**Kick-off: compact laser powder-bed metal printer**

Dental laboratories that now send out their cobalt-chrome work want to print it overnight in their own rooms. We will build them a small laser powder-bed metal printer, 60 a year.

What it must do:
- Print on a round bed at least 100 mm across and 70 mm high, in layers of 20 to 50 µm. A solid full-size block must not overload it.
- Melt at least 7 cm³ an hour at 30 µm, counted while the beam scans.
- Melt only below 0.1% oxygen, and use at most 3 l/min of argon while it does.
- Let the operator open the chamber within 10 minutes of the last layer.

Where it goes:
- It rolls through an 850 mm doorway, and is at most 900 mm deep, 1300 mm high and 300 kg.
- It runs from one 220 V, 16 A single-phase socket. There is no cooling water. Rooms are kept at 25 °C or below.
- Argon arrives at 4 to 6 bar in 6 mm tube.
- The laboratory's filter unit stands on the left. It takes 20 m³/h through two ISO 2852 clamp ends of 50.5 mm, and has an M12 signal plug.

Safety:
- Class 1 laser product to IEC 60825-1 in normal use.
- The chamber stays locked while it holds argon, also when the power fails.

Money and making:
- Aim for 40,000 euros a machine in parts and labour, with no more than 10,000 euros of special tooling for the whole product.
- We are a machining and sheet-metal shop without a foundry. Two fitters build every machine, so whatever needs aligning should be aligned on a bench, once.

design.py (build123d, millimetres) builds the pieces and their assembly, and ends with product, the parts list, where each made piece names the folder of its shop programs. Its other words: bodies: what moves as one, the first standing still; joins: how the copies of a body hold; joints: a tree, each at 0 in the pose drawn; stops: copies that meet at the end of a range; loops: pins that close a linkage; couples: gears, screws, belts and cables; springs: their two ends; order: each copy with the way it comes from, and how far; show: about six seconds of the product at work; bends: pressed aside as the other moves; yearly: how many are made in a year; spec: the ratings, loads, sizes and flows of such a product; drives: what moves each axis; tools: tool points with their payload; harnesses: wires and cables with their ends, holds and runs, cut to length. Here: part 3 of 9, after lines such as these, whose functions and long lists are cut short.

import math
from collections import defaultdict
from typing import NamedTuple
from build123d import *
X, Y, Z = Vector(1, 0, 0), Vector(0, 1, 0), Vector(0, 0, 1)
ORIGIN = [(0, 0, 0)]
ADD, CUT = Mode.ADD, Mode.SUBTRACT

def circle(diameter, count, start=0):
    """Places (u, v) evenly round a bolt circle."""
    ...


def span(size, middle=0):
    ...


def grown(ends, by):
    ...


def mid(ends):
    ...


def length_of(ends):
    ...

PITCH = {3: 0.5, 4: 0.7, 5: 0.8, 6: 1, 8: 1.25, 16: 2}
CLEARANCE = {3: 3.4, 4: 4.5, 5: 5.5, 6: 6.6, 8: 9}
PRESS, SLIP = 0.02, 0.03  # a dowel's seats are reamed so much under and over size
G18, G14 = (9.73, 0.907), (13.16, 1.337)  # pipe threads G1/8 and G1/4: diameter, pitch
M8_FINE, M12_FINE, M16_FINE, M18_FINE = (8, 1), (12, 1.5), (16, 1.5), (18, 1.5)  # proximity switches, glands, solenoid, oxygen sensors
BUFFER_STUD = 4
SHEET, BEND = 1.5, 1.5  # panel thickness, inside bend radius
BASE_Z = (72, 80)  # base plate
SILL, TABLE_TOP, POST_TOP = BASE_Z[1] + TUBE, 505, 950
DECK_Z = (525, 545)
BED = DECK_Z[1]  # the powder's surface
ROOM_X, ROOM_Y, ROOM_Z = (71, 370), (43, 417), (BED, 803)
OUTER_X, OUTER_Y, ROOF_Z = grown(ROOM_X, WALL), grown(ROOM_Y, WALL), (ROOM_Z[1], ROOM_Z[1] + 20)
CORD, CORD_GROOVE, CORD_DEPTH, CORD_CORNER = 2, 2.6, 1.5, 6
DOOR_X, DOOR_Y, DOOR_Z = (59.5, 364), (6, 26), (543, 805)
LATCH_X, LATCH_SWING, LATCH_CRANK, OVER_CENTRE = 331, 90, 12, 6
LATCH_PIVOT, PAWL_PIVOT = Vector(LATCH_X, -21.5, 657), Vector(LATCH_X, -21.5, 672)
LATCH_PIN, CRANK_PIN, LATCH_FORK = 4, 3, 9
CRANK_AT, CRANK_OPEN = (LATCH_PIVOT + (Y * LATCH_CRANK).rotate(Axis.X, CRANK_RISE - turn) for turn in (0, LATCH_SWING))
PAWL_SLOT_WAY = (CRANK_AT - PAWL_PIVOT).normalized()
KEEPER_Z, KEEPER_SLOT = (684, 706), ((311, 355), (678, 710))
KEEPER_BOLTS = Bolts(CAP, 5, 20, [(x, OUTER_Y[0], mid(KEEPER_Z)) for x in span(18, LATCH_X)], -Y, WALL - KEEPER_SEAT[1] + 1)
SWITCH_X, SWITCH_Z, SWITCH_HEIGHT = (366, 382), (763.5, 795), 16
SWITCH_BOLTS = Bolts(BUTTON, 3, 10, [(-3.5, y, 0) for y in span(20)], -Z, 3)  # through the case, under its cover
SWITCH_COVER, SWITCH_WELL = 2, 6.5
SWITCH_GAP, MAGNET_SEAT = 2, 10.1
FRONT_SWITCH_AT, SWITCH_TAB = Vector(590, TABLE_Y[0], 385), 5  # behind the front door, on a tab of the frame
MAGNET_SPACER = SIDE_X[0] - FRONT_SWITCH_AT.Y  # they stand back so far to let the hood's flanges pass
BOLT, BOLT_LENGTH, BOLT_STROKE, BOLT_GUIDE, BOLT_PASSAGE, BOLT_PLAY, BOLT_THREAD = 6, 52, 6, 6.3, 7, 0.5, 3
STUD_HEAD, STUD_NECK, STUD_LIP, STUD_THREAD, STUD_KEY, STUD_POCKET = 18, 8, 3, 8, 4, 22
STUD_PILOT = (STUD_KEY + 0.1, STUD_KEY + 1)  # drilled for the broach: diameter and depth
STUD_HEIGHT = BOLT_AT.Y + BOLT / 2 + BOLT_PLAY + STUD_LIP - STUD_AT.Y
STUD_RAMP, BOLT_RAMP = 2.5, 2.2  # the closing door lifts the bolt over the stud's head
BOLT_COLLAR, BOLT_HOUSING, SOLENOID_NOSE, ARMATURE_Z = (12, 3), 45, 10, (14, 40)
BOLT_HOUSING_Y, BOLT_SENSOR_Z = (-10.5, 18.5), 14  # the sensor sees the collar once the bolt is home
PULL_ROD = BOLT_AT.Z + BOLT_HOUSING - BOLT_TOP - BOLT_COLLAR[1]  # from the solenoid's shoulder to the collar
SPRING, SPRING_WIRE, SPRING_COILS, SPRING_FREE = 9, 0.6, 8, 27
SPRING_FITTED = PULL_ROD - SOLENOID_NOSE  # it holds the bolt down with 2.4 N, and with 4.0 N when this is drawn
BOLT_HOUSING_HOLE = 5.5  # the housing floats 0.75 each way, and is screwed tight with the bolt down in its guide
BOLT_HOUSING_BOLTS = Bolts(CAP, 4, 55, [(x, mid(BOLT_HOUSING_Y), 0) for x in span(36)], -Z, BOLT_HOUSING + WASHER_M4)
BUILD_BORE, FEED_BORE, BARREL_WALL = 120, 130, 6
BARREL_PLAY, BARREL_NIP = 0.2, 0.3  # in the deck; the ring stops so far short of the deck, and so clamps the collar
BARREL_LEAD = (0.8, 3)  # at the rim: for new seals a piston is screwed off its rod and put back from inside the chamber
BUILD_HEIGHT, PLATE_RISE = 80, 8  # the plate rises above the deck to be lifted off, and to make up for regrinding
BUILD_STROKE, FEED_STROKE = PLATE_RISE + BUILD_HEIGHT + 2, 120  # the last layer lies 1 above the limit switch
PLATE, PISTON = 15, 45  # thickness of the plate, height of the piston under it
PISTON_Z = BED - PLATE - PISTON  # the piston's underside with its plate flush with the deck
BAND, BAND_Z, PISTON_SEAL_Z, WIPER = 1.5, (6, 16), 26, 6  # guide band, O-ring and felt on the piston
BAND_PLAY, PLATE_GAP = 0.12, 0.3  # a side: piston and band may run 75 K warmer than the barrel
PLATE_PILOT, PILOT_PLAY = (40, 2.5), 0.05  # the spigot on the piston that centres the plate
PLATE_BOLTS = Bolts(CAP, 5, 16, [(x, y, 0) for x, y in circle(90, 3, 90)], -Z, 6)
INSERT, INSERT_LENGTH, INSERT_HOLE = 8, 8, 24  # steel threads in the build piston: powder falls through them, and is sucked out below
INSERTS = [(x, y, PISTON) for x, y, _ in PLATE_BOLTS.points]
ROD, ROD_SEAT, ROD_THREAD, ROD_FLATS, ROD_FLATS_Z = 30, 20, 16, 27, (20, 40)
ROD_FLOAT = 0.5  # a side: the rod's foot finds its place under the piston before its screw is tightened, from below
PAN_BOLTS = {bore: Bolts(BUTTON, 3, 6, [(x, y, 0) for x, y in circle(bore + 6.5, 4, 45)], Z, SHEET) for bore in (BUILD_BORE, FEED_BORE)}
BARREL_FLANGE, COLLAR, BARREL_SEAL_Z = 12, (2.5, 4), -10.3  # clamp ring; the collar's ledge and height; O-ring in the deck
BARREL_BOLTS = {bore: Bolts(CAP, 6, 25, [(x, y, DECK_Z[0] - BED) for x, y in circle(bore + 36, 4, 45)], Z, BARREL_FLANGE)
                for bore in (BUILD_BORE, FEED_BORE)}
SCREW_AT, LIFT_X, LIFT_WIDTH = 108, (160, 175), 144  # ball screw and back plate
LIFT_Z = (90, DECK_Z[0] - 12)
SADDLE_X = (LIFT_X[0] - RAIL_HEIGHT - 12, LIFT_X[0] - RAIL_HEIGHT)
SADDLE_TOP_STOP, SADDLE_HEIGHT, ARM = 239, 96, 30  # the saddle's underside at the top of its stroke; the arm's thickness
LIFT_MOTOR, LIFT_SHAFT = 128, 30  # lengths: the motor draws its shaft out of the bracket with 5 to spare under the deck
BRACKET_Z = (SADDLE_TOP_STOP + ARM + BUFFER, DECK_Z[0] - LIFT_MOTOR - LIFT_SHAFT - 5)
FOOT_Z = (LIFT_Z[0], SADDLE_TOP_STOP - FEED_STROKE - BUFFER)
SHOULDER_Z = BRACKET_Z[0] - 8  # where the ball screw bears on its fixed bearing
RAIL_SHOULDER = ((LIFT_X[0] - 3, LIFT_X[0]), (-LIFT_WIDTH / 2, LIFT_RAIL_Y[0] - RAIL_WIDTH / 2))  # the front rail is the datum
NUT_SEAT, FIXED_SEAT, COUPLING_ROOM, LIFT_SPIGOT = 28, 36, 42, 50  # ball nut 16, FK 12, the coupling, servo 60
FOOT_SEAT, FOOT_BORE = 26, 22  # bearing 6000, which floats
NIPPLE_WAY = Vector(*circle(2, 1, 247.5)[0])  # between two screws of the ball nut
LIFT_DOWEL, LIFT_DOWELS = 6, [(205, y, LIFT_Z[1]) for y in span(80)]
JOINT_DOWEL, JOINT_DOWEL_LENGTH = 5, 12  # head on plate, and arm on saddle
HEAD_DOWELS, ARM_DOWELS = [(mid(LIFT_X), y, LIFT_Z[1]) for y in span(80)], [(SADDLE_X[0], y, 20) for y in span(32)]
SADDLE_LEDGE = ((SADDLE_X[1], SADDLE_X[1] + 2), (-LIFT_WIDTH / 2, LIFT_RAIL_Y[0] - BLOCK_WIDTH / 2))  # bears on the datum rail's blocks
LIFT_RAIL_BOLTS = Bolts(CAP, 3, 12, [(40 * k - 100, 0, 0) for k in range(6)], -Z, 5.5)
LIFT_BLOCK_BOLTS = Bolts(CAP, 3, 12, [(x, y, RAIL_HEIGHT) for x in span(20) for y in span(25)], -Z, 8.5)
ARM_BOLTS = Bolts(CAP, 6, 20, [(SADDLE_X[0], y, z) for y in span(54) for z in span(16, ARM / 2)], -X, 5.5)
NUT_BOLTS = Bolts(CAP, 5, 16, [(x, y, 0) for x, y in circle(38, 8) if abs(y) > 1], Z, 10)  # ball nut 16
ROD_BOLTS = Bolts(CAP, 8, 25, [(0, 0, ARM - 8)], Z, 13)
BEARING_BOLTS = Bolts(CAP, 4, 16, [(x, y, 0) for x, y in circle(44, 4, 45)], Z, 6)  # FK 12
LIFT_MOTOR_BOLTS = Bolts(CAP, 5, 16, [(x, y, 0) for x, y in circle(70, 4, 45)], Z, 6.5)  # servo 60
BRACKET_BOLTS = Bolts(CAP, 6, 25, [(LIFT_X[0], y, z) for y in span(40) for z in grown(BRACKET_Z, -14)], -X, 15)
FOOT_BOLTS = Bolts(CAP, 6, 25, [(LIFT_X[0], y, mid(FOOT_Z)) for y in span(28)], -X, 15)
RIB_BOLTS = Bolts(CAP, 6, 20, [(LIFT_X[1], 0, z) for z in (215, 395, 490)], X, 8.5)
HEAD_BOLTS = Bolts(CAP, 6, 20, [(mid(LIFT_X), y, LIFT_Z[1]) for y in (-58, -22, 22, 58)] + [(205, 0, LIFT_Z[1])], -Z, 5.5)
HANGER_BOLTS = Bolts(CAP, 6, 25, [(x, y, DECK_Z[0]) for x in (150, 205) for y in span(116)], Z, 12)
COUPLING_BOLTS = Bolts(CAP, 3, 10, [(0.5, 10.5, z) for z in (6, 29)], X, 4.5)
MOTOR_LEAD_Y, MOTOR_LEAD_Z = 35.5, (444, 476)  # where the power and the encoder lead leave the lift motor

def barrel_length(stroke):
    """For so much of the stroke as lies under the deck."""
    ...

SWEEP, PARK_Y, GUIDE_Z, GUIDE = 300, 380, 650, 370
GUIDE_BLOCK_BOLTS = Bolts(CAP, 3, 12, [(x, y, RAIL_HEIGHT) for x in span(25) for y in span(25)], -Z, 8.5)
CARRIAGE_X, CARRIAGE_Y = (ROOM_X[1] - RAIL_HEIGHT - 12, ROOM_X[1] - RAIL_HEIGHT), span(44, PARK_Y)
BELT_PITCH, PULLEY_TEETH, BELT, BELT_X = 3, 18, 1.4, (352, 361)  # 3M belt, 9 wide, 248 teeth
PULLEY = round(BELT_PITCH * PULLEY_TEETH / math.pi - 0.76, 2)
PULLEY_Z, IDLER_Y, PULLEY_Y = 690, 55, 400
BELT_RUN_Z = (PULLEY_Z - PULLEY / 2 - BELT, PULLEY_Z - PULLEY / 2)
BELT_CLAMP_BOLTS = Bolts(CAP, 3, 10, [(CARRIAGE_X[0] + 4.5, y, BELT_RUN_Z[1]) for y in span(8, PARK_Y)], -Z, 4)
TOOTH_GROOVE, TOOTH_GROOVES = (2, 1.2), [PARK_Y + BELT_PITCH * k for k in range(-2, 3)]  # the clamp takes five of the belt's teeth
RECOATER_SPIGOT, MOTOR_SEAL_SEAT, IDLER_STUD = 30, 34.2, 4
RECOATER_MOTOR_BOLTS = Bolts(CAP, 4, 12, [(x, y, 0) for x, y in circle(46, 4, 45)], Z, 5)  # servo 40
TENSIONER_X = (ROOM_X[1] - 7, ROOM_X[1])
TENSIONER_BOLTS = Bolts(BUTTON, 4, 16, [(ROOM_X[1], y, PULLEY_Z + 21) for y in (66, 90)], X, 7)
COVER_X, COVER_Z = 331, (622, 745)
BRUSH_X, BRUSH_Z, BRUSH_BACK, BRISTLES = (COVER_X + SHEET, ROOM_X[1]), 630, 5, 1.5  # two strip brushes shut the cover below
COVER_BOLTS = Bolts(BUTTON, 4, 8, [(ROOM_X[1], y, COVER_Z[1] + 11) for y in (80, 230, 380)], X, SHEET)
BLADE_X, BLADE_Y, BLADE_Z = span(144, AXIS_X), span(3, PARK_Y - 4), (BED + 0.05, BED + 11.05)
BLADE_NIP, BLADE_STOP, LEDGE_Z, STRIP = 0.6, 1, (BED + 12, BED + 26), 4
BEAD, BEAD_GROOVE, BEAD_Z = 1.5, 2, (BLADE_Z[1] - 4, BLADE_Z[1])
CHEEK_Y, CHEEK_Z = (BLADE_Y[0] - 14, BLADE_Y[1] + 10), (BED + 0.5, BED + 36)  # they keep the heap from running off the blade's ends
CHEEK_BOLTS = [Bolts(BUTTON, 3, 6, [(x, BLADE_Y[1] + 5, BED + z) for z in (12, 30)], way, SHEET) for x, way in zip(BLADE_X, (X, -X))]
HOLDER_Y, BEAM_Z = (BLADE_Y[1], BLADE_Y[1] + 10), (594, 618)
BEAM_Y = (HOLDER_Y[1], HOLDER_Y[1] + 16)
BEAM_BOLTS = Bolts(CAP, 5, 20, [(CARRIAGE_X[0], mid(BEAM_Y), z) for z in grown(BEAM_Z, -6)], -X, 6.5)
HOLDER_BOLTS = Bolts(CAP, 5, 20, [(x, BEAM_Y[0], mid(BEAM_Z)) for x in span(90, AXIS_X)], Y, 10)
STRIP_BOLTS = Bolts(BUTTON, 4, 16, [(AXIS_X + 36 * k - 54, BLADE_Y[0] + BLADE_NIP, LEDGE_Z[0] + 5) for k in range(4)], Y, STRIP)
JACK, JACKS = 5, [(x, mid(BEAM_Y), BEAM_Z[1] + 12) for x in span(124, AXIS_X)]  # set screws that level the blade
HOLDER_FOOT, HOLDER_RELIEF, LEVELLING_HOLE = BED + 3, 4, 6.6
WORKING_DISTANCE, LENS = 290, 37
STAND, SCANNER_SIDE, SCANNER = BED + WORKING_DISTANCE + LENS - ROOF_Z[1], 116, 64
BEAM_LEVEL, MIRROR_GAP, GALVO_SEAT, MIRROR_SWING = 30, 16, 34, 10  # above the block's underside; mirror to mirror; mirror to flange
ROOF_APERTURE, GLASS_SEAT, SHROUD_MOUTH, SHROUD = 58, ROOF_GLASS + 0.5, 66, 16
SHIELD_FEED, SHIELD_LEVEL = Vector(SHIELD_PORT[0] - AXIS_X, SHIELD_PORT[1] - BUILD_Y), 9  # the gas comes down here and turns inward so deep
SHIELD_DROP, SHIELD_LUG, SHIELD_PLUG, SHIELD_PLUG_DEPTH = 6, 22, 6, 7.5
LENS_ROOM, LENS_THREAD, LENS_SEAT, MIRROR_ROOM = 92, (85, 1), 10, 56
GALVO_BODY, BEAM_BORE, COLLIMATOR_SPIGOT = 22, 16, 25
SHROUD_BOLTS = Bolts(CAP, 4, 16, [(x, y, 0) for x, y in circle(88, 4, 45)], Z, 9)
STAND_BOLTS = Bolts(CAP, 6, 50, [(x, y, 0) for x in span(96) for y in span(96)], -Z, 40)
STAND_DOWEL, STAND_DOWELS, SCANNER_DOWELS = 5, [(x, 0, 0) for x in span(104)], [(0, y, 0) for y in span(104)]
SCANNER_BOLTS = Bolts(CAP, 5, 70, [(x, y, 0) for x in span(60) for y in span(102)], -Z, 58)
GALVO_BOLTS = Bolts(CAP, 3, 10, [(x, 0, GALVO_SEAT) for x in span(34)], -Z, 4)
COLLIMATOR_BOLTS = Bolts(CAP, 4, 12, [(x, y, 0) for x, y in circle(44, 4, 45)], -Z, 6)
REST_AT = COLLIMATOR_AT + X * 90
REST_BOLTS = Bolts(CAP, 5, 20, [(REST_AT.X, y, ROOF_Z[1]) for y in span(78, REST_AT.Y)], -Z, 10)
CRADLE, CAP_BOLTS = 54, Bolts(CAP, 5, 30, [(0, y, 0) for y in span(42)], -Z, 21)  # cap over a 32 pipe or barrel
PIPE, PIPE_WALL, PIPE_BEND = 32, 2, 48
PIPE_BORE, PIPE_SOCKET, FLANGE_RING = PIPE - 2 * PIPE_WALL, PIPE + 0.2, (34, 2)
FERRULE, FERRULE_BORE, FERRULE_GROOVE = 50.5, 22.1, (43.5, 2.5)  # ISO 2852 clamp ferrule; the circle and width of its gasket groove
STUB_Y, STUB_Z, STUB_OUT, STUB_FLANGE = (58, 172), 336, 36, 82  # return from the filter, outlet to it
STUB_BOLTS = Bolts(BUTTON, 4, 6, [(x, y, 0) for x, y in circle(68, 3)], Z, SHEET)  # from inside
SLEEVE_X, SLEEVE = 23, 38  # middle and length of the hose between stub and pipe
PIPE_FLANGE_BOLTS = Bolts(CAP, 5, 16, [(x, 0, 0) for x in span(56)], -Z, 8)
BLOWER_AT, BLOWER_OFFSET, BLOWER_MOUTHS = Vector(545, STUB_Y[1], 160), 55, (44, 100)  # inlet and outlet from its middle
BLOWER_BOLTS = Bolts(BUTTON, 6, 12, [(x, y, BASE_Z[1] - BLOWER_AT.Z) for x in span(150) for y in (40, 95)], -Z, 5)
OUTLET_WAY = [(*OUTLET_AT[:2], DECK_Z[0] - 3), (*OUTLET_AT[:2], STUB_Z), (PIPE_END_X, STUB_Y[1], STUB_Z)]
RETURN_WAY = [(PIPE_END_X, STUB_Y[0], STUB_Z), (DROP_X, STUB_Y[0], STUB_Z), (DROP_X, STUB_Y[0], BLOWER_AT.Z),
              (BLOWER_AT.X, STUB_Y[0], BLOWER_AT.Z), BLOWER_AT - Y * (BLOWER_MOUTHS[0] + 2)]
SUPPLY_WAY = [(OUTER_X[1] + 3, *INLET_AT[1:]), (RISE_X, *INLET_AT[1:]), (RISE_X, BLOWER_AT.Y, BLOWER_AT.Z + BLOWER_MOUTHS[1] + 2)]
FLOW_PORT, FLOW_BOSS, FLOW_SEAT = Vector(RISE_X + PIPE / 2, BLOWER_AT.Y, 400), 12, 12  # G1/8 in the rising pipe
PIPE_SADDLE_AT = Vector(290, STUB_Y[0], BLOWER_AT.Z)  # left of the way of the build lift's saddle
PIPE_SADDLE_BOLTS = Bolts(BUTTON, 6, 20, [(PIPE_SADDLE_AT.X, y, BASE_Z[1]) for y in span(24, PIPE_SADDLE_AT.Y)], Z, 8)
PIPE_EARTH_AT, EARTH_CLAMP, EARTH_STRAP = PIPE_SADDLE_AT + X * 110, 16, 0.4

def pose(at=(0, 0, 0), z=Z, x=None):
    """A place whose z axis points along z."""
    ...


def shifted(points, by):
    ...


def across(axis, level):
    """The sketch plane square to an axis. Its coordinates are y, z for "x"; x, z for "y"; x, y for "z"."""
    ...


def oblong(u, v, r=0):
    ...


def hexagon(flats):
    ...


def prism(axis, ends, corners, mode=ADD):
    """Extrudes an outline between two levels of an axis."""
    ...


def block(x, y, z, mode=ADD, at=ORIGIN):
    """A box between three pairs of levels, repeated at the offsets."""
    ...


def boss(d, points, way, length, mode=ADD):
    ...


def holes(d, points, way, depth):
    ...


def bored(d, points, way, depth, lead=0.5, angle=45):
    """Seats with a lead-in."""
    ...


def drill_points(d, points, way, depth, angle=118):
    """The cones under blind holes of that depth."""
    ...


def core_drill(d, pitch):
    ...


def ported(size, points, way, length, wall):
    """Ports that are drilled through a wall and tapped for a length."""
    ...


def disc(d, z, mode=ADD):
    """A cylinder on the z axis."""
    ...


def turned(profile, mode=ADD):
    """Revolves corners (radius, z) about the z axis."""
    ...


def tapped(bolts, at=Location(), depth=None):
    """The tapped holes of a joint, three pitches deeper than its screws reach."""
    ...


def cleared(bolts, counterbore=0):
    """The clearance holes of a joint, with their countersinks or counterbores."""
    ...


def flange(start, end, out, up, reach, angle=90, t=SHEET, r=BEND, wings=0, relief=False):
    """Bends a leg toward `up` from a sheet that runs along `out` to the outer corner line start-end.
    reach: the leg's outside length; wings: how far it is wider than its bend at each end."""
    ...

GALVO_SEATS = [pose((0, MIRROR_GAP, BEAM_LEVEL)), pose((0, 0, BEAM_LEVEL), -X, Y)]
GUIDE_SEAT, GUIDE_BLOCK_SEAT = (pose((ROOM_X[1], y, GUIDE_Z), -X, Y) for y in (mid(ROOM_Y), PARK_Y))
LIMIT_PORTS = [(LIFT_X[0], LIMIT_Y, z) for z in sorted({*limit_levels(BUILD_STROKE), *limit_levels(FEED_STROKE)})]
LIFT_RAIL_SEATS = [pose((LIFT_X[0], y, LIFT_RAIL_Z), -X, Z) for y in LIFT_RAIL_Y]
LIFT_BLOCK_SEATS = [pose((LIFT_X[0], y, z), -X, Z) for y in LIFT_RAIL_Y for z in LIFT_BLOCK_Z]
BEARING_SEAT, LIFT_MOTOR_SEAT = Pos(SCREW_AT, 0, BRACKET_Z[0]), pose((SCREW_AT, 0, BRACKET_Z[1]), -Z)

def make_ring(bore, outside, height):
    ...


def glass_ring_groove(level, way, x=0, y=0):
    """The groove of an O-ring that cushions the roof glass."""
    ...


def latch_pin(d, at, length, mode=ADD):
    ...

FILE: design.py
def make_latch_lever():
    """Its head is forked round the pawl's tail; its heel rests on the base."""
    heel = DOOR_Y[0] - 8
    with BuildPart() as part:
        prism("x", span(18, LATCH_X), [(-32, 664), (-32, 562, 6), (-17, 544, 1), (-11, 549, 1), (-24, 565, 4), (-24, 636, 4), (heel, 640),
                                       (heel, 645), (-12, 651, 3), (-12, 666), (-22, 668, 6)])
        latch_pin(CRANK_PIN + 4, CRANK_AT, 18)
        latch_pin(10, LATCH_PIVOT, 21.8)
        prism("x", span(LATCH_FORK, LATCH_X), [(-33, 673), (-33, 654), (-29, 654), (-29, 646), (0, 646), (0, 673)], CUT)
        latch_pin(CRANK_PIN, CRANK_AT, LATCH_FORK)
        latch_pin(LATCH_PIN + 0.06, LATCH_PIVOT, 22, CUT)
    return part.part


def make_latch_pawl():
    tongue, slot_end = span(LATCH_FORK - 0.2, LATCH_X), PAWL_PIVOT + PAWL_SLOT_WAY * (CRANK_OPEN - PAWL_PIVOT).length
    with BuildPart() as part:
        prism("x", span(14, LATCH_X), [(-7, 698, 2), (-13, 698, 2), (-13, 691), (-21, 690, 2), (-32, 671, 6), (-32, 667), (-26, 671),
                                       (-13, 675), (-7, 686)])
        prism("x", tongue, [(-32, 668), (-32, 663), (-27, 667.5), (-21.5, 669), (-14, 676), (-26, 673)])
        for start, width, mode in ((PAWL_PIVOT, 7.6, ADD), (CRANK_AT - PAWL_SLOT_WAY * 0.5, CRANK_PIN + 0.06, CUT)):
            middle = (start + slot_end) / 2
            with BuildSketch(across("x", tongue[0])):
                SlotCenterPoint((middle.Y, middle.Z), (slot_end.Y, slot_end.Z), width)
            extrude(amount=length_of(tongue), mode=mode)
        latch_pin(LATCH_PIN + 0.06, PAWL_PIVOT, 14, CUT)
    return part.part


def make_latch_keeper():
    with BuildPart() as part:
        block(span(35, LATCH_X), (-20, OUTER_Y[0]), KEEPER_Z)
        prism("x", span(21, LATCH_X), [(-20, 684), (13, 684), (13, 702), (-13, 702), (-13, 695), (-15.5, 691.5), (-20, 691.5)], CUT)
        tapped(KEEPER_BOLTS)
    return part.part


# ================================================================ Interlocks and shot bolt
def switch_case(height):
    prism("z", (0, height), oblong(span(length_of(SWITCH_X)), span(length_of(SWITCH_Z)), 1))


def make_door_switch():
    with BuildPart() as part:
        switch_case(SWITCH_HEIGHT - SWITCH_COVER)
        cleared(SWITCH_BOLTS)
        holes(SWITCH_WELL, shifted(SWITCH_BOLTS.points, Z * SWITCH_BOLTS.grip), Z, SWITCH_HEIGHT)
    return part.part


def make_switch_cover():
    """Its two pegs are pressed into the wells of the switch's screws."""
    with BuildPart() as part:
        switch_case(SWITCH_COVER)
        boss(SWITCH_WELL + 2 * PRESS, SWITCH_BOLTS.points, -Z, 4)
    return part.part


def make_coded_magnet():
    with BuildPart() as part:
        switch_case(FRONT_SWITCH_AT.Y - SWITCH_HEIGHT - SWITCH_GAP - SHEET)
    return part.part


def make_magnet_spacer():
    with BuildPart() as part:
        switch_case(MAGNET_SPACER)
    return part.part


def make_door_stud():
    """Its collar bears on the door's back, z = 0."""
    head, neck, crest, relief, catch = STUD_HEAD / 2, STUD_NECK / 2, STUD_THREAD / 2, 3.1, STUD_HEIGHT - STUD_LIP
    with BuildPart() as part:
        turned([(0, -14), (relief, -14), (crest, -13.1), (crest, -3.4), (relief, -2.5), (relief, 0), (head, 0), (head, STUD_LIP),
                (neck, STUD_LIP, 0.4), (neck, catch, 0.4), (head, catch), (head, STUD_HEIGHT - STUD_RAMP), (head - STUD_RAMP, STUD_HEIGHT),
                (0, STUD_HEIGHT)])
        prism("z", (STUD_HEIGHT - STUD_KEY, STUD_HEIGHT), hexagon(STUD_KEY), CUT)
        holes(STUD_PILOT[0], [Z * STUD_HEIGHT], -Z, STUD_PILOT[1])
    return part.part


def make_shot_bolt():
    """Its upper end is z = 0."""
    r = BOLT / 2
    with BuildPart() as part:
        turned([(0, -BOLT_LENGTH), (r - BOLT_RAMP, -BOLT_LENGTH), (r, BOLT_RAMP - BOLT_LENGTH), (r, 0), (0, 0)])
        disc(BOLT_THREAD, (-9, 0), CUT)
    return part.part


def make_bolt_collar():
    return make_ring(BOLT_THREAD + 0.2, *BOLT_COLLAR)


def make_bolt_spring():
    return make_ring(SPRING - 2 * SPRING_WIRE, SPRING, SPRING_FITTED)


def make_bolt_housing():
    """Stands on the roof, about the bolt's axis."""
    with BuildPart() as part:
        prism("z", (0, BOLT_HOUSING), oblong(span(48), BOLT_HOUSING_Y, 3))
        ported(M16_FINE, [Z * BOLT_HOUSING], -Z, SOLENOID_NOSE + 2, BOLT_HOUSING)
        holes(M8_FINE[0], [Z * BOLT_SENSOR_Z], Y, BOLT_HOUSING_Y[1])
        holes(BOLT_HOUSING_HOLE, BOLT_HOUSING_BOLTS.points, Z, BOLT_HOUSING)
    return part.part


def make_bolt_solenoid():
    """Its shoulder is z = 0, and its back is closed."""
    with BuildPart() as part:
        turned([(0, -SOLENOID_NOSE), (M16_FINE[0] / 2, -SOLENOID_NOSE), (M16_FINE[0] / 2, 0), (12.5, 0), (12.5, 50, 1), (0, 50)])
        disc(5.1, (-SOLENOID_NOSE, ARMATURE_Z[0]), CUT)
        disc(11.1, (ARMATURE_Z[0], ARMATURE_Z[1] + BOLT_STROKE), CUT)
    return part.part


def make_bolt_plunger():
    """It ends inside the solenoid, so that no hand can draw the bolt."""
    with BuildPart() as part:
        disc(11, ARMATURE_Z)
        disc(5, (-PULL_ROD, ARMATURE_Z[0]))
        disc(BOLT_THREAD, (-PULL_ROD - 9, -PULL_ROD))
    return part.part


# ================================================================ Barrels and pistons
def barrel(bore, stroke):
    """Its rim, z = 0, lies flush with the deck, and its collar is drawn up against the deck's underside."""
    r, out, seat, bottom = bore / 2, bore / 2 + BARREL_WALL, DECK_Z[0] - BED, -barrel_length(stroke)
    spigot, collar, under = out - BARREL_PLAY / 2, out + COLLAR[0], seat - COLLAR[1]
    with BuildPart() as part:
        turned([(r, -BARREL_LEAD[1]), (r + BARREL_LEAD[0], 0), (spigot - 0.5, 0), (spigot, -1.5), (spigot, seat), (collar, seat),
                (collar, under), (out, under), (out, bottom), (r + 1, bottom), (r, bottom + 3)])
        turned(oblong((out - 1.55, out), span(CORD_GROOVE, BARREL_SEAL_Z)), CUT)
        tapped(PAN_BOLTS[bore], Pos(0, 0, bottom))
    return part.part


def ring_bores(bore):
    """Of a barrel's clamp ring: round the collar, and round the wall."""
    return [bore + 2 * (BARREL_WALL + step) + 0.4 for step in (COLLAR[0], 0)]


def barrel_ring(bore):
    """In its barrel's coordinates."""
    seat, (recess, opening) = DECK_Z[0] - BED, ring_bores(bore)
    with BuildPart() as part:
        prism("z", (seat - BARREL_FLANGE, seat - BARREL_NIP), oblong(span(bore + 21), span(bore + 21), 15))
        disc(opening, (seat - BARREL_FLANGE, seat), CUT)
        disc(recess, (seat - COLLAR[1], seat), CUT)
        cleared(BARREL_BOLTS[bore])
    return part.part


def make_build_barrel_ring():
    return barrel_ring(BUILD_BORE)


def make_feed_barrel_ring():
    return barrel_ring(FEED_BORE)


def make_build_barrel():
    return barrel(BUILD_BORE, BUILD_STROKE - PLATE_RISE)


def make_feed_barrel():
    return barrel(FEED_BORE, FEED_STROKE)


def barrel_pan(bore):
    """Under the barrel's end, z = 0. The gap round the rod vents the room below the piston."""
    with BuildPart() as part:
        disc(bore + 2 * BARREL_WALL + 2, (-SHEET, 0))
        disc(ROD + 3, (-SHEET, 0), CUT)
        cleared(PAN_BOLTS[bore])
    return part.part


def make_build_pan():
    return barrel_pan(BUILD_BORE)


def make_feed_pan():
    return barrel_pan(FEED_BORE)


def piston(bore, rise=0, inserts=False):
    """rise: a hub makes the rod so much longer, to carry the plate above the deck; inserts: the plate is changed at every build."""
    r = bore / 2
    with BuildPart() as part:
        disc(bore - 2 * PLATE_GAP, (0, PISTON))
        disc(ROD, (-rise, PISTON))
        disc(PLATE_PILOT[0] - PILOT_PLAY, (PISTON, PISTON + PLATE_PILOT[1]))
        turned(oblong((r - BAND - BAND_PLAY, r), grown(BAND_Z, 0.1)), CUT)
        turned(oblong((r - 2.55, r), span(4, PISTON_SEAL_Z)), CUT)
        turned(oblong((r - 6, r), (PISTON - WIPER + 0.5, PISTON)), CUT)
        holes(ROD_THREAD, [Z * -rise], Z, 31)
        if inserts:
            holes(INSERT, INSERTS, -Z, INSERT_HOLE)
        else:
            tapped(PLATE_BOLTS, Pos(0, 0, PISTON))
    return part.part


def make_build_piston():
    return piston(BUILD_BORE, PLATE_RISE, inserts=True)


def make_feed_piston():
    return piston(FEED_BORE)


def guide_band(bore):
    with BuildPart() as part:
        turned(oblong((bore / 2 - BAND - BAND_PLAY, bore / 2 - BAND_PLAY), (0, length_of(BAND_Z))))
        block((0, bore), span(2), (0, length_of(BAND_Z)), CUT)  # slit, to spring it into its groove
    return part.part


def make_build_guide_band():
    return guide_band(BUILD_BORE)


def make_feed_guide_band():
    return guide_band(FEED_BORE)


def make_build_wiper():
    return make_ring(BUILD_BORE - 12, BUILD_BORE + 0.6, WIPER)


def make_feed_wiper():
    return make_ring(FEED_BORE - 12, FEED_BORE + 0.6, WIPER)


def piston_plate(bore):
    with BuildPart() as part:
        disc(bore - 2 * PLATE_GAP, (0, PLATE))
        bored(PLATE_PILOT[0], ORIGIN, Z, PLATE_PILOT[1] + 0.5)
        cleared(PLATE_BOLTS, PLATE)
    return part.part


def make_build_plate():
    return piston_plate(BUILD_BORE)


def make_feed_plate():
    return piston_plate(FEED_BORE)

def make_piston_rod():
    """Its lower shoulder, on the arm, is z = 0."""
    top, spigot, r, stud, relief = PISTON_Z - SADDLE_TOP_STOP - ARM, ROD_SEAT / 2 - ROD_FLOAT, ROD / 2, ROD_THREAD / 2, 6.5
    with BuildPart() as part:
        turned([(0, -7.5), (spigot - 0.8, -7.5), (spigot, -6.5), (spigot, 0), (r, 0), (r, top), (relief, top), (relief, top + 4),
                (stud, top + 5.5),
                (stud, top + 22.5), (relief, top + 24), (0, top + 24)])
        block(span(ROD), span(6), ROD_FLATS_Z, CUT, at=[(0, y, 0) for y in span(ROD_FLATS + 6)])
        tapped(ROD_BOLTS, Pos(0, 0, -ARM))
    return part.part


# ================================================================ Lifts
def dowel_seats(points, way, fit, depth=JOINT_DOWEL_LENGTH / 2 + 2):
    bored(JOINT_DOWEL + fit, points, way, depth)
    drill_points(JOINT_DOWEL + fit, points, way, depth)


def make_lift_plate():
    with BuildPart() as part:
        block(LIFT_X, span(LIFT_WIDTH), LIFT_Z)
        block(*RAIL_SHOULDER, LIFT_Z)
        for seat in LIFT_RAIL_SEATS:
            tapped(LIFT_RAIL_BOLTS, seat)
        cleared(BRACKET_BOLTS)
        cleared(FOOT_BOLTS)
        cleared(RIB_BOLTS, 7)
        tapped(HEAD_BOLTS)
        dowel_seats(HEAD_DOWELS, -Z, -PRESS)
        prism("x", LIFT_X, oblong(span(18, MOTOR_LEAD_Y), grown(MOTOR_LEAD_Z, 8), 8), CUT)
        holes(M8_FINE[0], LIMIT_PORTS, X, length_of(LIFT_X))
    return part.part


def make_lift_head():
    with BuildPart() as part:
        prism("z", (LIFT_Z[1], DECK_Z[0]), oblong((140, 220), span(LIFT_WIDTH), 5))
        cleared(HEAD_BOLTS, 7)
        cleared(HANGER_BOLTS)
        bored(LIFT_DOWEL - PRESS, shifted(LIFT_DOWELS, Z * HANGER_BOLTS.grip), -Z, HANGER_BOLTS.grip)
        bored(JOINT_DOWEL + SLIP, HEAD_DOWELS, Z, HANGER_BOLTS.grip)
    return part.part


def make_lift_rib():
    back, top = LIFT_X[1], LIFT_Z[1]
    with BuildPart() as part:
        prism("y", span(12), [(back, 195), (back + 20, 195), (back + 45, top - 40), (back + 45, top), (back, top)])
        tapped(RIB_BOLTS)
        tapped(HEAD_BOLTS)
    return part.part


def make_motor_bracket():
    low, high = BRACKET_Z
    with BuildPart() as part:
        block((SCREW_AT - 31, LIFT_X[0]), span(60), BRACKET_Z)
        bored(FIXED_SEAT, [(SCREW_AT, 0, low)], Z, high - low)
        holes(COUPLING_ROOM, [(SCREW_AT, 0, high)], -Z, high - low - 19)
        bored(LIFT_SPIGOT, [(SCREW_AT, 0, high)], -Z, 4)
        prism("x", (SCREW_AT - 31, SCREW_AT), oblong(span(30), (low + 22, high - 10), 6.5), CUT)  # way to the coupling's screws
        holes(BUFFER_STUD, [(mid(SADDLE_X) + 2, 0, low)], Z, 9)
        tapped(BRACKET_BOLTS)
        tapped(BEARING_BOLTS, BEARING_SEAT)
        tapped(LIFT_MOTOR_BOLTS, LIFT_MOTOR_SEAT)
    return part.part


def make_lift_foot():
    low, high = FOOT_Z
    with BuildPart() as part:
        prism("z", FOOT_Z, [(SCREW_AT - 22, -22, 10), (LIFT_X[0], -22), (LIFT_X[0], 22), (SCREW_AT - 22, 22, 10)])
        block((SCREW_AT - 22, SADDLE_X[0]), span(44), (low + 10, high), CUT)
        holes(FOOT_BORE, [(SCREW_AT, 0, low)], Z, 10)
        bored(FOOT_SEAT, [(SCREW_AT, 0, low + 10)], -Z, 8.5)
        holes(BUFFER_STUD, [(mid(SADDLE_X) + 2, 0, low)], Z, high - low)
        tapped(FOOT_BOLTS)
    return part.part


def make_stop_post():
    """Raises the build lift's lower buffer to its shorter stroke."""
    height = FEED_STROKE - BUILD_STROKE
    with BuildPart() as part:
        prism("z", (0, height), hexagon(8))
        disc(4, (-8, 0))
        disc(4, (height - 10, height), CUT)
    return part.part


def make_lift_saddle():
    half = LIFT_WIDTH / 2
    with BuildPart() as part:
        prism("x", SADDLE_X, [(-half, 0), (half, 0), (half, SADDLE_HEIGHT, 4), (34, SADDLE_HEIGHT, 4), (34, ARM, 6.5), (-34, ARM, 6.5),
                              (-34, SADDLE_HEIGHT, 4), (-half, SADDLE_HEIGHT)])
        block(*SADDLE_LEDGE, (0, SADDLE_HEIGHT))
        bored(JOINT_DOWEL + SLIP, ARM_DOWELS, X, length_of(SADDLE_X))
        places = [(seat * Pos(p)).position for seat in LIFT_BLOCK_SEATS for p in LIFT_BLOCK_BOLTS.points]
        cleared(LIFT_BLOCK_BOLTS._replace(points=places, way=X), 4)
        cleared(ARM_BOLTS, 7)
    return part.part


def make_lift_arm():
    with BuildPart() as part:
        prism("z", (0, ARM), [(-22, -20, 15), (SCREW_AT - 26, -34), (SADDLE_X[0], -34), (SADDLE_X[0], 34), (SCREW_AT - 26, 34), (-22, 20, 15)])
        bored(NUT_SEAT, [(SCREW_AT, 0, 0)], Z, ARM)
        bored(ROD_SEAT, [(0, 0, ARM)], -Z, 8, 0.8)
        cleared(ROD_BOLTS, 9)
        tapped(NUT_BOLTS, Pos(SCREW_AT, 0))
        tapped(ARM_BOLTS)
        dowel_seats(ARM_DOWELS, -X, -PRESS)
    return part.part


def make_ball_screw():
    """16 x 5 with an FK 12 end; the shoulder is z = 0."""
    low = FOOT_Z[0] + 10 - SHOULDER_Z
    with BuildPart() as part:
        turned([(0, low - 11), (5, low - 11), (5, low), (7, low), (8, low + 1), (8, 0), (6, 0), (6, 36), (5, 36), (5, 51), (0, 51)])
        turned(oblong((4.8, 5), (low - 9.1, low - 8)), CUT)  # circlip groove
    return part.part


def make_ball_nut():
    with BuildPart() as part:
        turned([(8.05, -10), (24, -10), (24, 0), (13.98, 0), (13.98, 32), (8.05, 32)])
        block(span(40), span(48), (-10, 32), Mode.INTERSECT)
        cleared(NUT_BOLTS)
        holes(6, [NIPPLE_WAY * 24 - Z * 5], -NIPPLE_WAY, 7)
    return part.part


def make_fixed_bearing_housing():
    with BuildPart() as part:
        turned([(10, -10), (27, -10), (27, 0), (17.99, 0), (17.99, 17), (10, 17), (10, 13.05), (11.05, 13.05), (11.05, -3.05), (10, -3.05)])
        block(span(44), span(44), (-10, 17), Mode.INTERSECT)
        cleared(BEARING_BOLTS, 4)
    return part.part


def make_fixed_bearing_ring():
    """The inner rings of the angular-contact pair, with their spacers."""
    with BuildPart() as part:
        turned([(6, -8), (9.5, -8), (9.5, -3), (11, -3), (11, 13), (9.5, 13), (9.5, 18), (6, 18)])
    return part.part


def make_coupling():
    with BuildPart() as part:
        turned([(5, 0), (15, 0), (15, 12), (12, 12), (12, 23), (15, 23), (15, 35), (7, 35), (7, 15), (5, 15)])
        block(span(1), (0, 15), (0, 12), CUT, at=[(0, 0, 0), (0, 0, 23)])
        cleared(COUPLING_BOLTS, 10)
        tapped(COUPLING_BOLTS, depth=12)
    return part.part


def servo_case(side, length, spigot, shaft, bolts):
    """The flange face is z = 0 and the shaft points up. spigot: diameter and height."""
    with BuildPart() as part:
        prism("z", (-length, 0), oblong(span(side), span(side), 3))
        block(span(0.26 * side), span(0.26 * side), (-length, -bolts.grip), CUT, at=[(1.08 * x, 1.08 * y, 0) for x, y, _ in bolts.points])
        disc(spigot[0] - 0.02, (0, spigot[1]))
        block(span(18), (-side / 2 - 11, -side / 2), span(20), at=[(0, 0, 14 - length), (0, 0, 46 - length)])  # encoder and power sockets
        disc(shaft + 0.1, (-30, spigot[1]), CUT)
        disc(shaft + 6.1, (-30.05, -9.95), CUT)
        cleared(bolts)
    return part.part


def servo_shaft(d, length):
    with BuildPart() as part:
        disc(d, (-10, length))
        disc(d + 6, (-30, -10))
    return part.part


def make_lift_motor():
    return servo_case(60, LIFT_MOTOR, (LIFT_SPIGOT, 3), 14, LIFT_MOTOR_BOLTS)


def make_lift_motor_shaft():
    return servo_shaft(14, LIFT_SHAFT)


# ================================================================ Recoater
def make_recoater_motor():
    return servo_case(40, 90, (RECOATER_SPIGOT, 2.5), 8, RECOATER_MOTOR_BOLTS)


def make_recoater_motor_shaft():
    return servo_shaft(8, 25)


def make_drive_pulley():
    """3M, 18 teeth, in the motor's coordinates; its long hub reaches into the wall."""
    teeth = (OUTER_X[1] - BELT_X[1] - 0.5, OUTER_X[1] - BELT_X[0] + 0.5)
    with BuildPart() as part:
        disc(PULLEY, teeth)
        holes(1.8, [(x, y, teeth[0]) for x, y in circle(PULLEY - 0.6, PULLEY_TEETH)], Z, length_of(teeth))
        disc(21, (5, teeth[0]))
        disc(21, (teeth[1], teeth[1] + 1))
        disc(8, (5, teeth[1] + 1), CUT)
        holes(4, [(0, 0, 14)], X, 11)
    return part.part


def make_idler_pulley():
    with BuildPart() as part:
        turned([(2.53, 0), (10.5, 0), (10.5, 1), (PULLEY / 2, 1), (PULLEY / 2, 11), (10.5, 11), (10.5, 12), (2.53, 12)])
    return part.part


def make_belt():
    with BuildPart() as part:
        with BuildSketch():
            SlotCenterToCenter(PULLEY_Y - IDLER_Y, PULLEY + 2 * BELT)
            SlotCenterToCenter(PULLEY_Y - IDLER_Y, PULLEY, mode=CUT)
        extrude(amount=length_of(BELT_X))
    return part.part


def make_tensioner():
    with BuildPart() as part:
        prism("x", TENSIONER_X, oblong((IDLER_Y - 8, 102), (PULLEY_Z - 9, PULLEY_Z + 29), 3))
        with BuildSketch(across("x", TENSIONER_X[0])):
            with Locations(*[p[1:] for p in TENSIONER_BOLTS.points]):
                SlotCenterToCenter(4, CLEARANCE[4])
        extrude(amount=length_of(TENSIONER_X), mode=CUT)
        holes(IDLER_STUD, [(TENSIONER_X[0], IDLER_Y, PULLEY_Z)], X, length_of(TENSIONER_X))
    return part.part


def make_recoater_carriage():
    left, right = CARRIAGE_X
    with BuildPart() as part:
        block(CARRIAGE_X, CARRIAGE_Y, (BEAM_Z[0], GUIDE_Z + 20))
        prism("y", span(16, PARK_Y),
              [(left, GUIDE_Z + 20), (BELT_X[1], GUIDE_Z + 20), (BELT_X[1], BELT_RUN_Z[0]), (BELT_X[0] - 0.5, BELT_RUN_Z[0]),
                                      (BELT_X[0] - 0.5, BELT_RUN_Z[1]), (left, BELT_RUN_Z[1])])
        cleared(GUIDE_BLOCK_BOLTS._replace(points=[(GUIDE_BLOCK_SEAT * Pos(p)).position for p in GUIDE_BLOCK_BOLTS.points], way=X), 4)
        cleared(BEAM_BOLTS, 6)
        tapped(BELT_CLAMP_BOLTS)
    return part.part


def make_belt_clamp():
    with BuildPart() as part:
        block((CARRIAGE_X[0], BELT_X[1]), span(16, PARK_Y), (BELT_RUN_Z[1], BELT_RUN_Z[1] + BELT_CLAMP_BOLTS.grip))
        with BuildSketch(across("z", BELT_RUN_Z[1])):
            with Locations(*[(BELT_X[1], y) for y in TOOTH_GROOVES]):
                SlotCenterToCenter(2 * length_of(BELT_X), TOOTH_GROOVE[0])
        extrude(amount=TOOTH_GROOVE[1], mode=CUT)
        cleared(BELT_CLAMP_BOLTS)
    return part.part


def make_recoater_beam():
    with BuildPart() as part:
        block((BLADE_X[0], CARRIAGE_X[0]), BEAM_Y, BEAM_Z)
        tapped(BEAM_BOLTS)
        tapped(HOLDER_BOLTS, depth=length_of(BEAM_Y))
    return part.part


def make_blade_holder():
    (front, back), seat, lip = HOLDER_Y, BLADE_Y[0] + BLADE_NIP, (BEAM_Z[1] + 2, BEAM_Z[1] + 10)
    with BuildPart() as part:
        prism("x", BLADE_X, [(front, HOLDER_FOOT), (back - HOLDER_RELIEF, HOLDER_FOOT), (back, HOLDER_FOOT + HOLDER_RELIEF), (back, lip[0]),
                             (BEAM_Y[1], lip[0]), (BEAM_Y[1], lip[1]), (front, lip[1])])
        block(BLADE_X, (seat, front), LEDGE_Z)
        block(BLADE_X, (front - BLADE_STOP, front), (BLADE_Z[1], LEDGE_Z[0]))
        block(BLADE_X, (front, front + BEAD_GROOVE), BEAD_Z, CUT)
        holes(LEVELLING_HOLE, shifted(HOLDER_BOLTS.points, Y * -10), Y, 10)
        holes(JACK, JACKS, -Z, 10)
        tapped(STRIP_BOLTS, depth=13)
        for bolts in CHEEK_BOLTS:
            tapped(bolts)
    return part.part


def blade_profile():
    (front, back), (edge, top) = BLADE_Y, BLADE_Z
    return [(front, edge), (back, edge), (back, BEAD_Z[0]), (back + BEAD, BEAD_Z[0]), (back + BEAD, top), (front, top)]


def make_blade():
    """A length of extruded profile."""
    with BuildPart() as part:
        prism("x", BLADE_X, blade_profile())
    return part.part


def make_blade_cheek():
    """The face on the holder's right end is x = 0."""
    (front, back), (low, high) = CHEEK_Y, CHEEK_Z
    with BuildPart() as part:
        prism("x", (0, SHEET), [(front, low, 1), (back, low, 1), (back, high, 2), (HOLDER_Y[0], high, 2), (front, low + 8, 2)])
        holes(CLEARANCE[3], shifted(CHEEK_BOLTS[1].points, X * -BLADE_X[1]), X, SHEET)
    return part.part


def make_blade_strip():
    seat = BLADE_Y[0] + BLADE_NIP
    with BuildPart() as part:
        block(BLADE_X, (seat - STRIP, seat), (HOLDER_FOOT, LEDGE_Z[1]))
        cleared(STRIP_BOLTS)
    return part.part


def make_rail_cover():
    (front, back), top, wall = grown(ROOM_Y, -1), COVER_Z[1], ROOM_X[1]
    with BuildPart() as part:
        block((COVER_X, wall), (front, back), (top - SHEET, top))
        flange((COVER_X, front, top), (COVER_X, back, top), -X, -Z, length_of(COVER_Z))
        flange((wall, front, top - SHEET), (wall, back, top - SHEET), X, Z, 21)
        cleared(COVER_BOLTS)
    return part.part


def make_slot_brush(side):
    """On the cover's skirt (0) or the wall (1)."""
    root, way, length = BRUSH_X[side], -1 if side else 1, grown(ROOM_Y, -1)
    with BuildPart() as part:
        block((root, root + way * BRUSH_BACK), length, span(BRUSH_BACK, BRUSH_Z))
        block((root, mid(BRUSH_X)), length, span(BRISTLES, BRUSH_Z))
        block(grown(CARRIAGE_X, 0.2), grown(CARRIAGE_Y, 0.2), span(BRISTLES, BRUSH_Z), CUT)
    return part.part


# ================================================================ Optics
def make_window_shroud():
    """Clamps the roof glass from below and washes it with fresh gas."""
    bend, way = SHIELD_FEED - Z * SHIELD_LEVEL, SHIELD_FEED.normalized()
    with BuildPart() as part:
        with BuildSketch() as plan:
            Circle(52)
            SlotCenterPoint(SHIELD_FEED / 2, SHIELD_FEED, SHIELD_LUG)
            fillet(plan.vertices().sort_by_distance(way * 52)[:2], 6.5)
        extrude(amount=-SHROUD)
        disc(ROOF_APERTURE, (-SHROUD, 0), CUT)
        disc(SHROUD_MOUTH, (-SHROUD, -4), CUT)
        glass_ring_groove(0, -Z)
        holes(SHIELD_DROP, [SHIELD_FEED], -Z, SHIELD_LEVEL + 3)
        drill_points(SHIELD_DROP, [SHIELD_FEED], -Z, SHIELD_LEVEL + 3, 140)
        holes(core_drill(SHIELD_PLUG, PITCH[SHIELD_PLUG]), [bend + way * SHIELD_LUG], -way, SHIELD_FEED.length)
        holes(SHIELD_PLUG, [bend + way * (SHIELD_LUG / 2 - SHIELD_PLUG_DEPTH)], way, SHIELD_LUG)
        cleared(SHROUD_BOLTS, 7)
    return part.part


def make_scanner_stand():
    with BuildPart() as part:
        prism("z", (0, STAND), oblong(span(SCANNER_SIDE), span(SCANNER_SIDE), 6))
        disc(LENS_ROOM, (0, STAND), CUT)
        cleared(STAND_BOLTS, 10)
        bored(STAND_DOWEL + SLIP, STAND_DOWELS, Z, 10)
        bored(STAND_DOWEL - PRESS, shifted(SCANNER_DOWELS, Z * STAND), -Z, 10)
        tapped(SCANNER_BOLTS, Pos(0, 0, STAND))
    return part.part


def make_scanner_block():
    half = SCANNER_SIDE / 2
    with BuildPart() as part:
        prism("z", (0, SCANNER), oblong(span(SCANNER_SIDE), span(SCANNER_SIDE), 6))
        disc(LENS_THREAD[0], (0, LENS_SEAT), CUT)  # M85 x 1
        disc(LENS_THREAD[0] + 0.5, (LENS_SEAT - 2, LENS_SEAT), CUT)  # its relief
        disc(MIRROR_ROOM, (0, BEAM_LEVEL + 18), CUT)
        bored(STAND_DOWEL + SLIP, SCANNER_DOWELS, Z, 10)
        prism("x", (-half, -GALVO_SEAT), oblong(span(48), span(28, BEAM_LEVEL), 8), CUT)
        for seat in GALVO_SEATS:
            holes(GALVO_BODY, [seat.position], way_of(seat, Z), GALVO_SEAT)
            tapped(GALVO_BOLTS, seat)
        holes(BEAM_BORE, [(half, MIRROR_GAP, BEAM_LEVEL)], -X, half)
        bored(COLLIMATOR_SPIGOT, [(half, MIRROR_GAP, BEAM_LEVEL)], -X, 4)
        tapped(COLLIMATOR_BOLTS, pose((half, MIRROR_GAP, BEAM_LEVEL), X))
        cleared(SCANNER_BOLTS, 6)
    return part.part


def make_galvanometer():
    """The middle of its mirror is the origin."""
    with BuildPart() as part:
        disc(GALVO_BODY - 0.04, (18, 54))
        prism("z", (GALVO_SEAT, GALVO_SEAT + GALVO_BOLTS.grip), oblong(span(43), span(25), 8))
        turned([(0, 18), (2.05, 18), (2.05, 23.95), (4.05, 23.95), (4.05, 46.05), (0, 46.05)], CUT)
        cleared(GALVO_BOLTS)
    return part.part


def make_scan_mirror():
    with BuildPart() as part:
        turned([(0, 9), (2, 9), (2, 24), (4, 24), (4, 46), (0, 46)])
        prism("y", span(1.5), [(-4, -10), (4, -10), (7.5, -6), (7.5, 6), (4, 10), (-4, 10), (-7.5, 6), (-7.5, -6)])
    return part.part


def make_scan_lens():
    with BuildPart() as part:
        turned([(20, 7), (42.5, 7), (42.5, 0), (45, 0), (45, -LENS), (37, -LENS), (37, 3 - LENS), (39, 3 - LENS), (39, -20), (20, -2)])
    return part.part


def make_scan_lens_glass():
    with BuildPart() as part:
        turned([(0, 3 - LENS), (39, 3 - LENS), (39, -20), (20, -2), (0, -2)])
    return part.part


def make_collimator():
    with BuildPart() as part:
        turned([(7, -3), (12.48, -3), (12.48, 0), (27, 0), (27, 6), (16, 6), (16, 104), (18, 104), (18, 120), (7, 120)])
        cleared(COLLIMATOR_BOLTS)
    return part.part


def make_fibre_plug():
    with BuildPart() as part:
        turned([(0, -30), (7, -30), (7, 0), (11, 0), (11, 50), (5, 75), (0, 75)])
    return part.part


def cradle(centre, side):
    """A post whose top takes half of a 32 pipe that runs along x. side: the corners (off its middle, z, radius) from its foot up."""
    half = [*side, (CRADLE / 2, centre.Z, 0)]
    prism("x", span(16, centre.X), [(centre.Y + way * y, z, r) for way in (1, -1) for y, z, r in half[::way]])
    holes(PIPE, [centre - X * 8], X, 16)
    tapped(CAP_BOLTS, Pos(centre))


def make_collimator_rest():
    sole, foot = ROOF_Z[1], ROOF_Z[1] + REST_BOLTS.grip
    with BuildPart() as part:
        cradle(REST_AT, [(46, sole, 0), (46, foot, 2), (CRADLE / 2, foot, 6.5)])
        cleared(REST_BOLTS)
    return part.part


def make_clamp_cap():
    with BuildPart() as part:
        block(span(16), span(CRADLE), (1, CAP_BOLTS.grip))
        holes(PIPE, [(-8, 0, 0)], X, 16)
        cleared(CAP_BOLTS)
    return part.part


# ================================================================ Gas circuit
def ferrule_rim(face, way, neck):
    """Profile corners of an ISO 2852 ferrule whose face, at that level, looks along way (1 or -1): from the bore to the neck."""
    back = 2.85 + (FERRULE - neck) / 2 * math.tan(math.radians(20))
    return [(FERRULE_BORE / 2, face), (FERRULE / 2, face), (FERRULE / 2, face - way * 2.85), (neck / 2, face - way * back)]


def ferrule_groove(face):
    with Locations((0, 0, face)):
        Torus(FERRULE_GROOVE[0] / 2, FERRULE_GROOVE[1] / 2, mode=CUT)


def make_gas_stub():
    """Its flange lies on the outside of the hood, z = 0."""
    r, inside = PIPE / 2, 1 - SLEEVE_X
    with BuildPart() as part:
        turned([*ferrule_rim(STUB_OUT, 1, PIPE), (r, 8, 1.5), (STUB_FLANGE / 2 - 1, 8), (STUB_FLANGE / 2, 7), (STUB_FLANGE / 2, 0), (r, 0),
                (r, inside + 1.5), (r - 0.8, inside), (FERRULE_BORE / 2, inside)])
        ferrule_groove(STUB_OUT)
        tapped(STUB_BOLTS, depth=6.7)
    return part.part


def bent_pipe(*corners, port=None):
    with BuildPart() as part:
        with BuildLine() as path:
            FilletPolyline(*corners, radius=PIPE_BEND)
        with BuildSketch(Plane(origin=corners[0], z_dir=Vector(corners[1]) - Vector(corners[0]))):
            Circle(PIPE / 2)
            Circle(PIPE / 2 - PIPE_WALL, mode=CUT)
        sweep(path=path.wire())
        if port:
            holes(FLOW_SEAT, [port], -X, PIPE / 2)
    return part.part


def make_outlet_pipe():
    return bent_pipe(*OUTLET_WAY)


def make_return_pipe():
    return bent_pipe(*RETURN_WAY)


def make_supply_pipe():
    return bent_pipe(*SUPPLY_WAY, port=FLOW_PORT)


def make_sensor_boss():
    """Its shoulder, z = 0, rests on the pipe."""
    with BuildPart() as part:
        disc(18, (0, FLOW_BOSS))
        disc(FLOW_SEAT - 0.1, (-3, 0))
        ported(G18, [Z * FLOW_BOSS], -Z, 10, FLOW_BOSS + 3)
    return part.part


def make_pipe_flange():
    with BuildPart() as part:
        prism("z", (0, 8), oblong(span(72), span(44), 12))
        disc(PIPE_BORE, (0, 3), CUT)
        disc(PIPE_SOCKET, (3, 8), CUT)
        turned(oblong(span(CORD_GROOVE, sum(FLANGE_RING) / 2), (0, CORD_DEPTH)), CUT)
        cleared(PIPE_FLANGE_BOLTS)
    return part.part


def make_hose_sleeve():
    with BuildPart() as part:
        turned(oblong((PIPE / 2 - 0.25, PIPE / 2 + 4), span(SLEEVE)))
    return part.part


def make_hose_clip():
    r = PIPE / 2 + 3.7
    with BuildPart() as part:
        disc(2 * r + 1.6, span(9))
        block(span(12), (r - 1, r + 5), span(9))  # worm housing
        disc(2 * r, span(9), CUT)
    return part.part


def make_earthing_strap():
    """Its two ends lie side by side in the clamp."""
    with BuildPart() as part:
        disc(PIPE + 2 * EARTH_STRAP, span(EARTH_CLAMP - 4))
        block((0, PIPE / 2 + 5), span(2 * EARTH_STRAP), span(EARTH_CLAMP - 4))
        disc(PIPE - 2 * PRESS, span(EARTH_CLAMP), CUT)
    return part.part


def make_earthing_clamp():
    """Its screw draws the strap tight round the pipe."""
    top = PIPE / 2 + EARTH_CLAMP
    with BuildPart() as part:
        block((0, top), span(EARTH_CLAMP), span(EARTH_CLAMP))
        prism("x", (top, top + 4), hexagon(10))
        disc(PIPE + 2 * EARTH_STRAP, span(EARTH_CLAMP), CUT)
        block((0, PIPE / 2 + 6), span(2 * (EARTH_STRAP - PRESS)), span(EARTH_CLAMP - 3.8), CUT)
    return part.part


def make_pipe_saddle():
    """Its foot is narrower, to stand beside the front sill."""
    with BuildPart() as part:
        cradle(PIPE_SADDLE_AT, [(20, BASE_Z[1], 0), (20, SILL + 3, 8), (CRADLE / 2, SILL + 15, 8)])
        tapped(PIPE_SADDLE_BOLTS)
    return part.part


def make_blower():
    """Sealed radial blower about the middle of its volute; the inlet looks along -y, the outlet up."""
    floor, (inlet, outlet) = BASE_Z[1] - BLOWER_AT.Z, BLOWER_MOUTHS
    with BuildPart() as part:
        boss(146, [(0, -20, 0)], Y, 40)
        fillet(part.edges().filter_by(GeomType.CIRCLE), 3)
        boss(124, [(0, 20, 0)], Y, 90)
        boss(PIPE, ORIGIN, -Y, inlet)
        boss(PIPE, [(-BLOWER_OFFSET, 0, 0)], Z, outlet)
        block(span(70), (28, 107), (floor, -45))
        block(span(166), (28, 107), (floor, floor + BLOWER_BOLTS.grip))
        holes(138, [(0, -16, 0)], Y, 32)
        holes(PIPE - 4, ORIGIN, -Y, inlet)
        holes(PIPE - 4, [(-BLOWER_OFFSET, 0, 0)], Z, outlet)
        holes(10.1, ORIGIN, Y, 40)
        holes(30.1, [(0, 39.95, 0)], Y, 40.1)
        cleared(BLOWER_BOLTS)
    return part.part


def make_blower_impeller():
    with BuildPart() as part:
        turned([(0, 10), (55, 10), (55, 13), (5, 13), (5, 40), (15, 40), (15, 80), (0, 80)])
        with PolarLocations(36, 9):
            Box(36, 1.5, 20, rotation=(0, 0, 25))
    return part.part
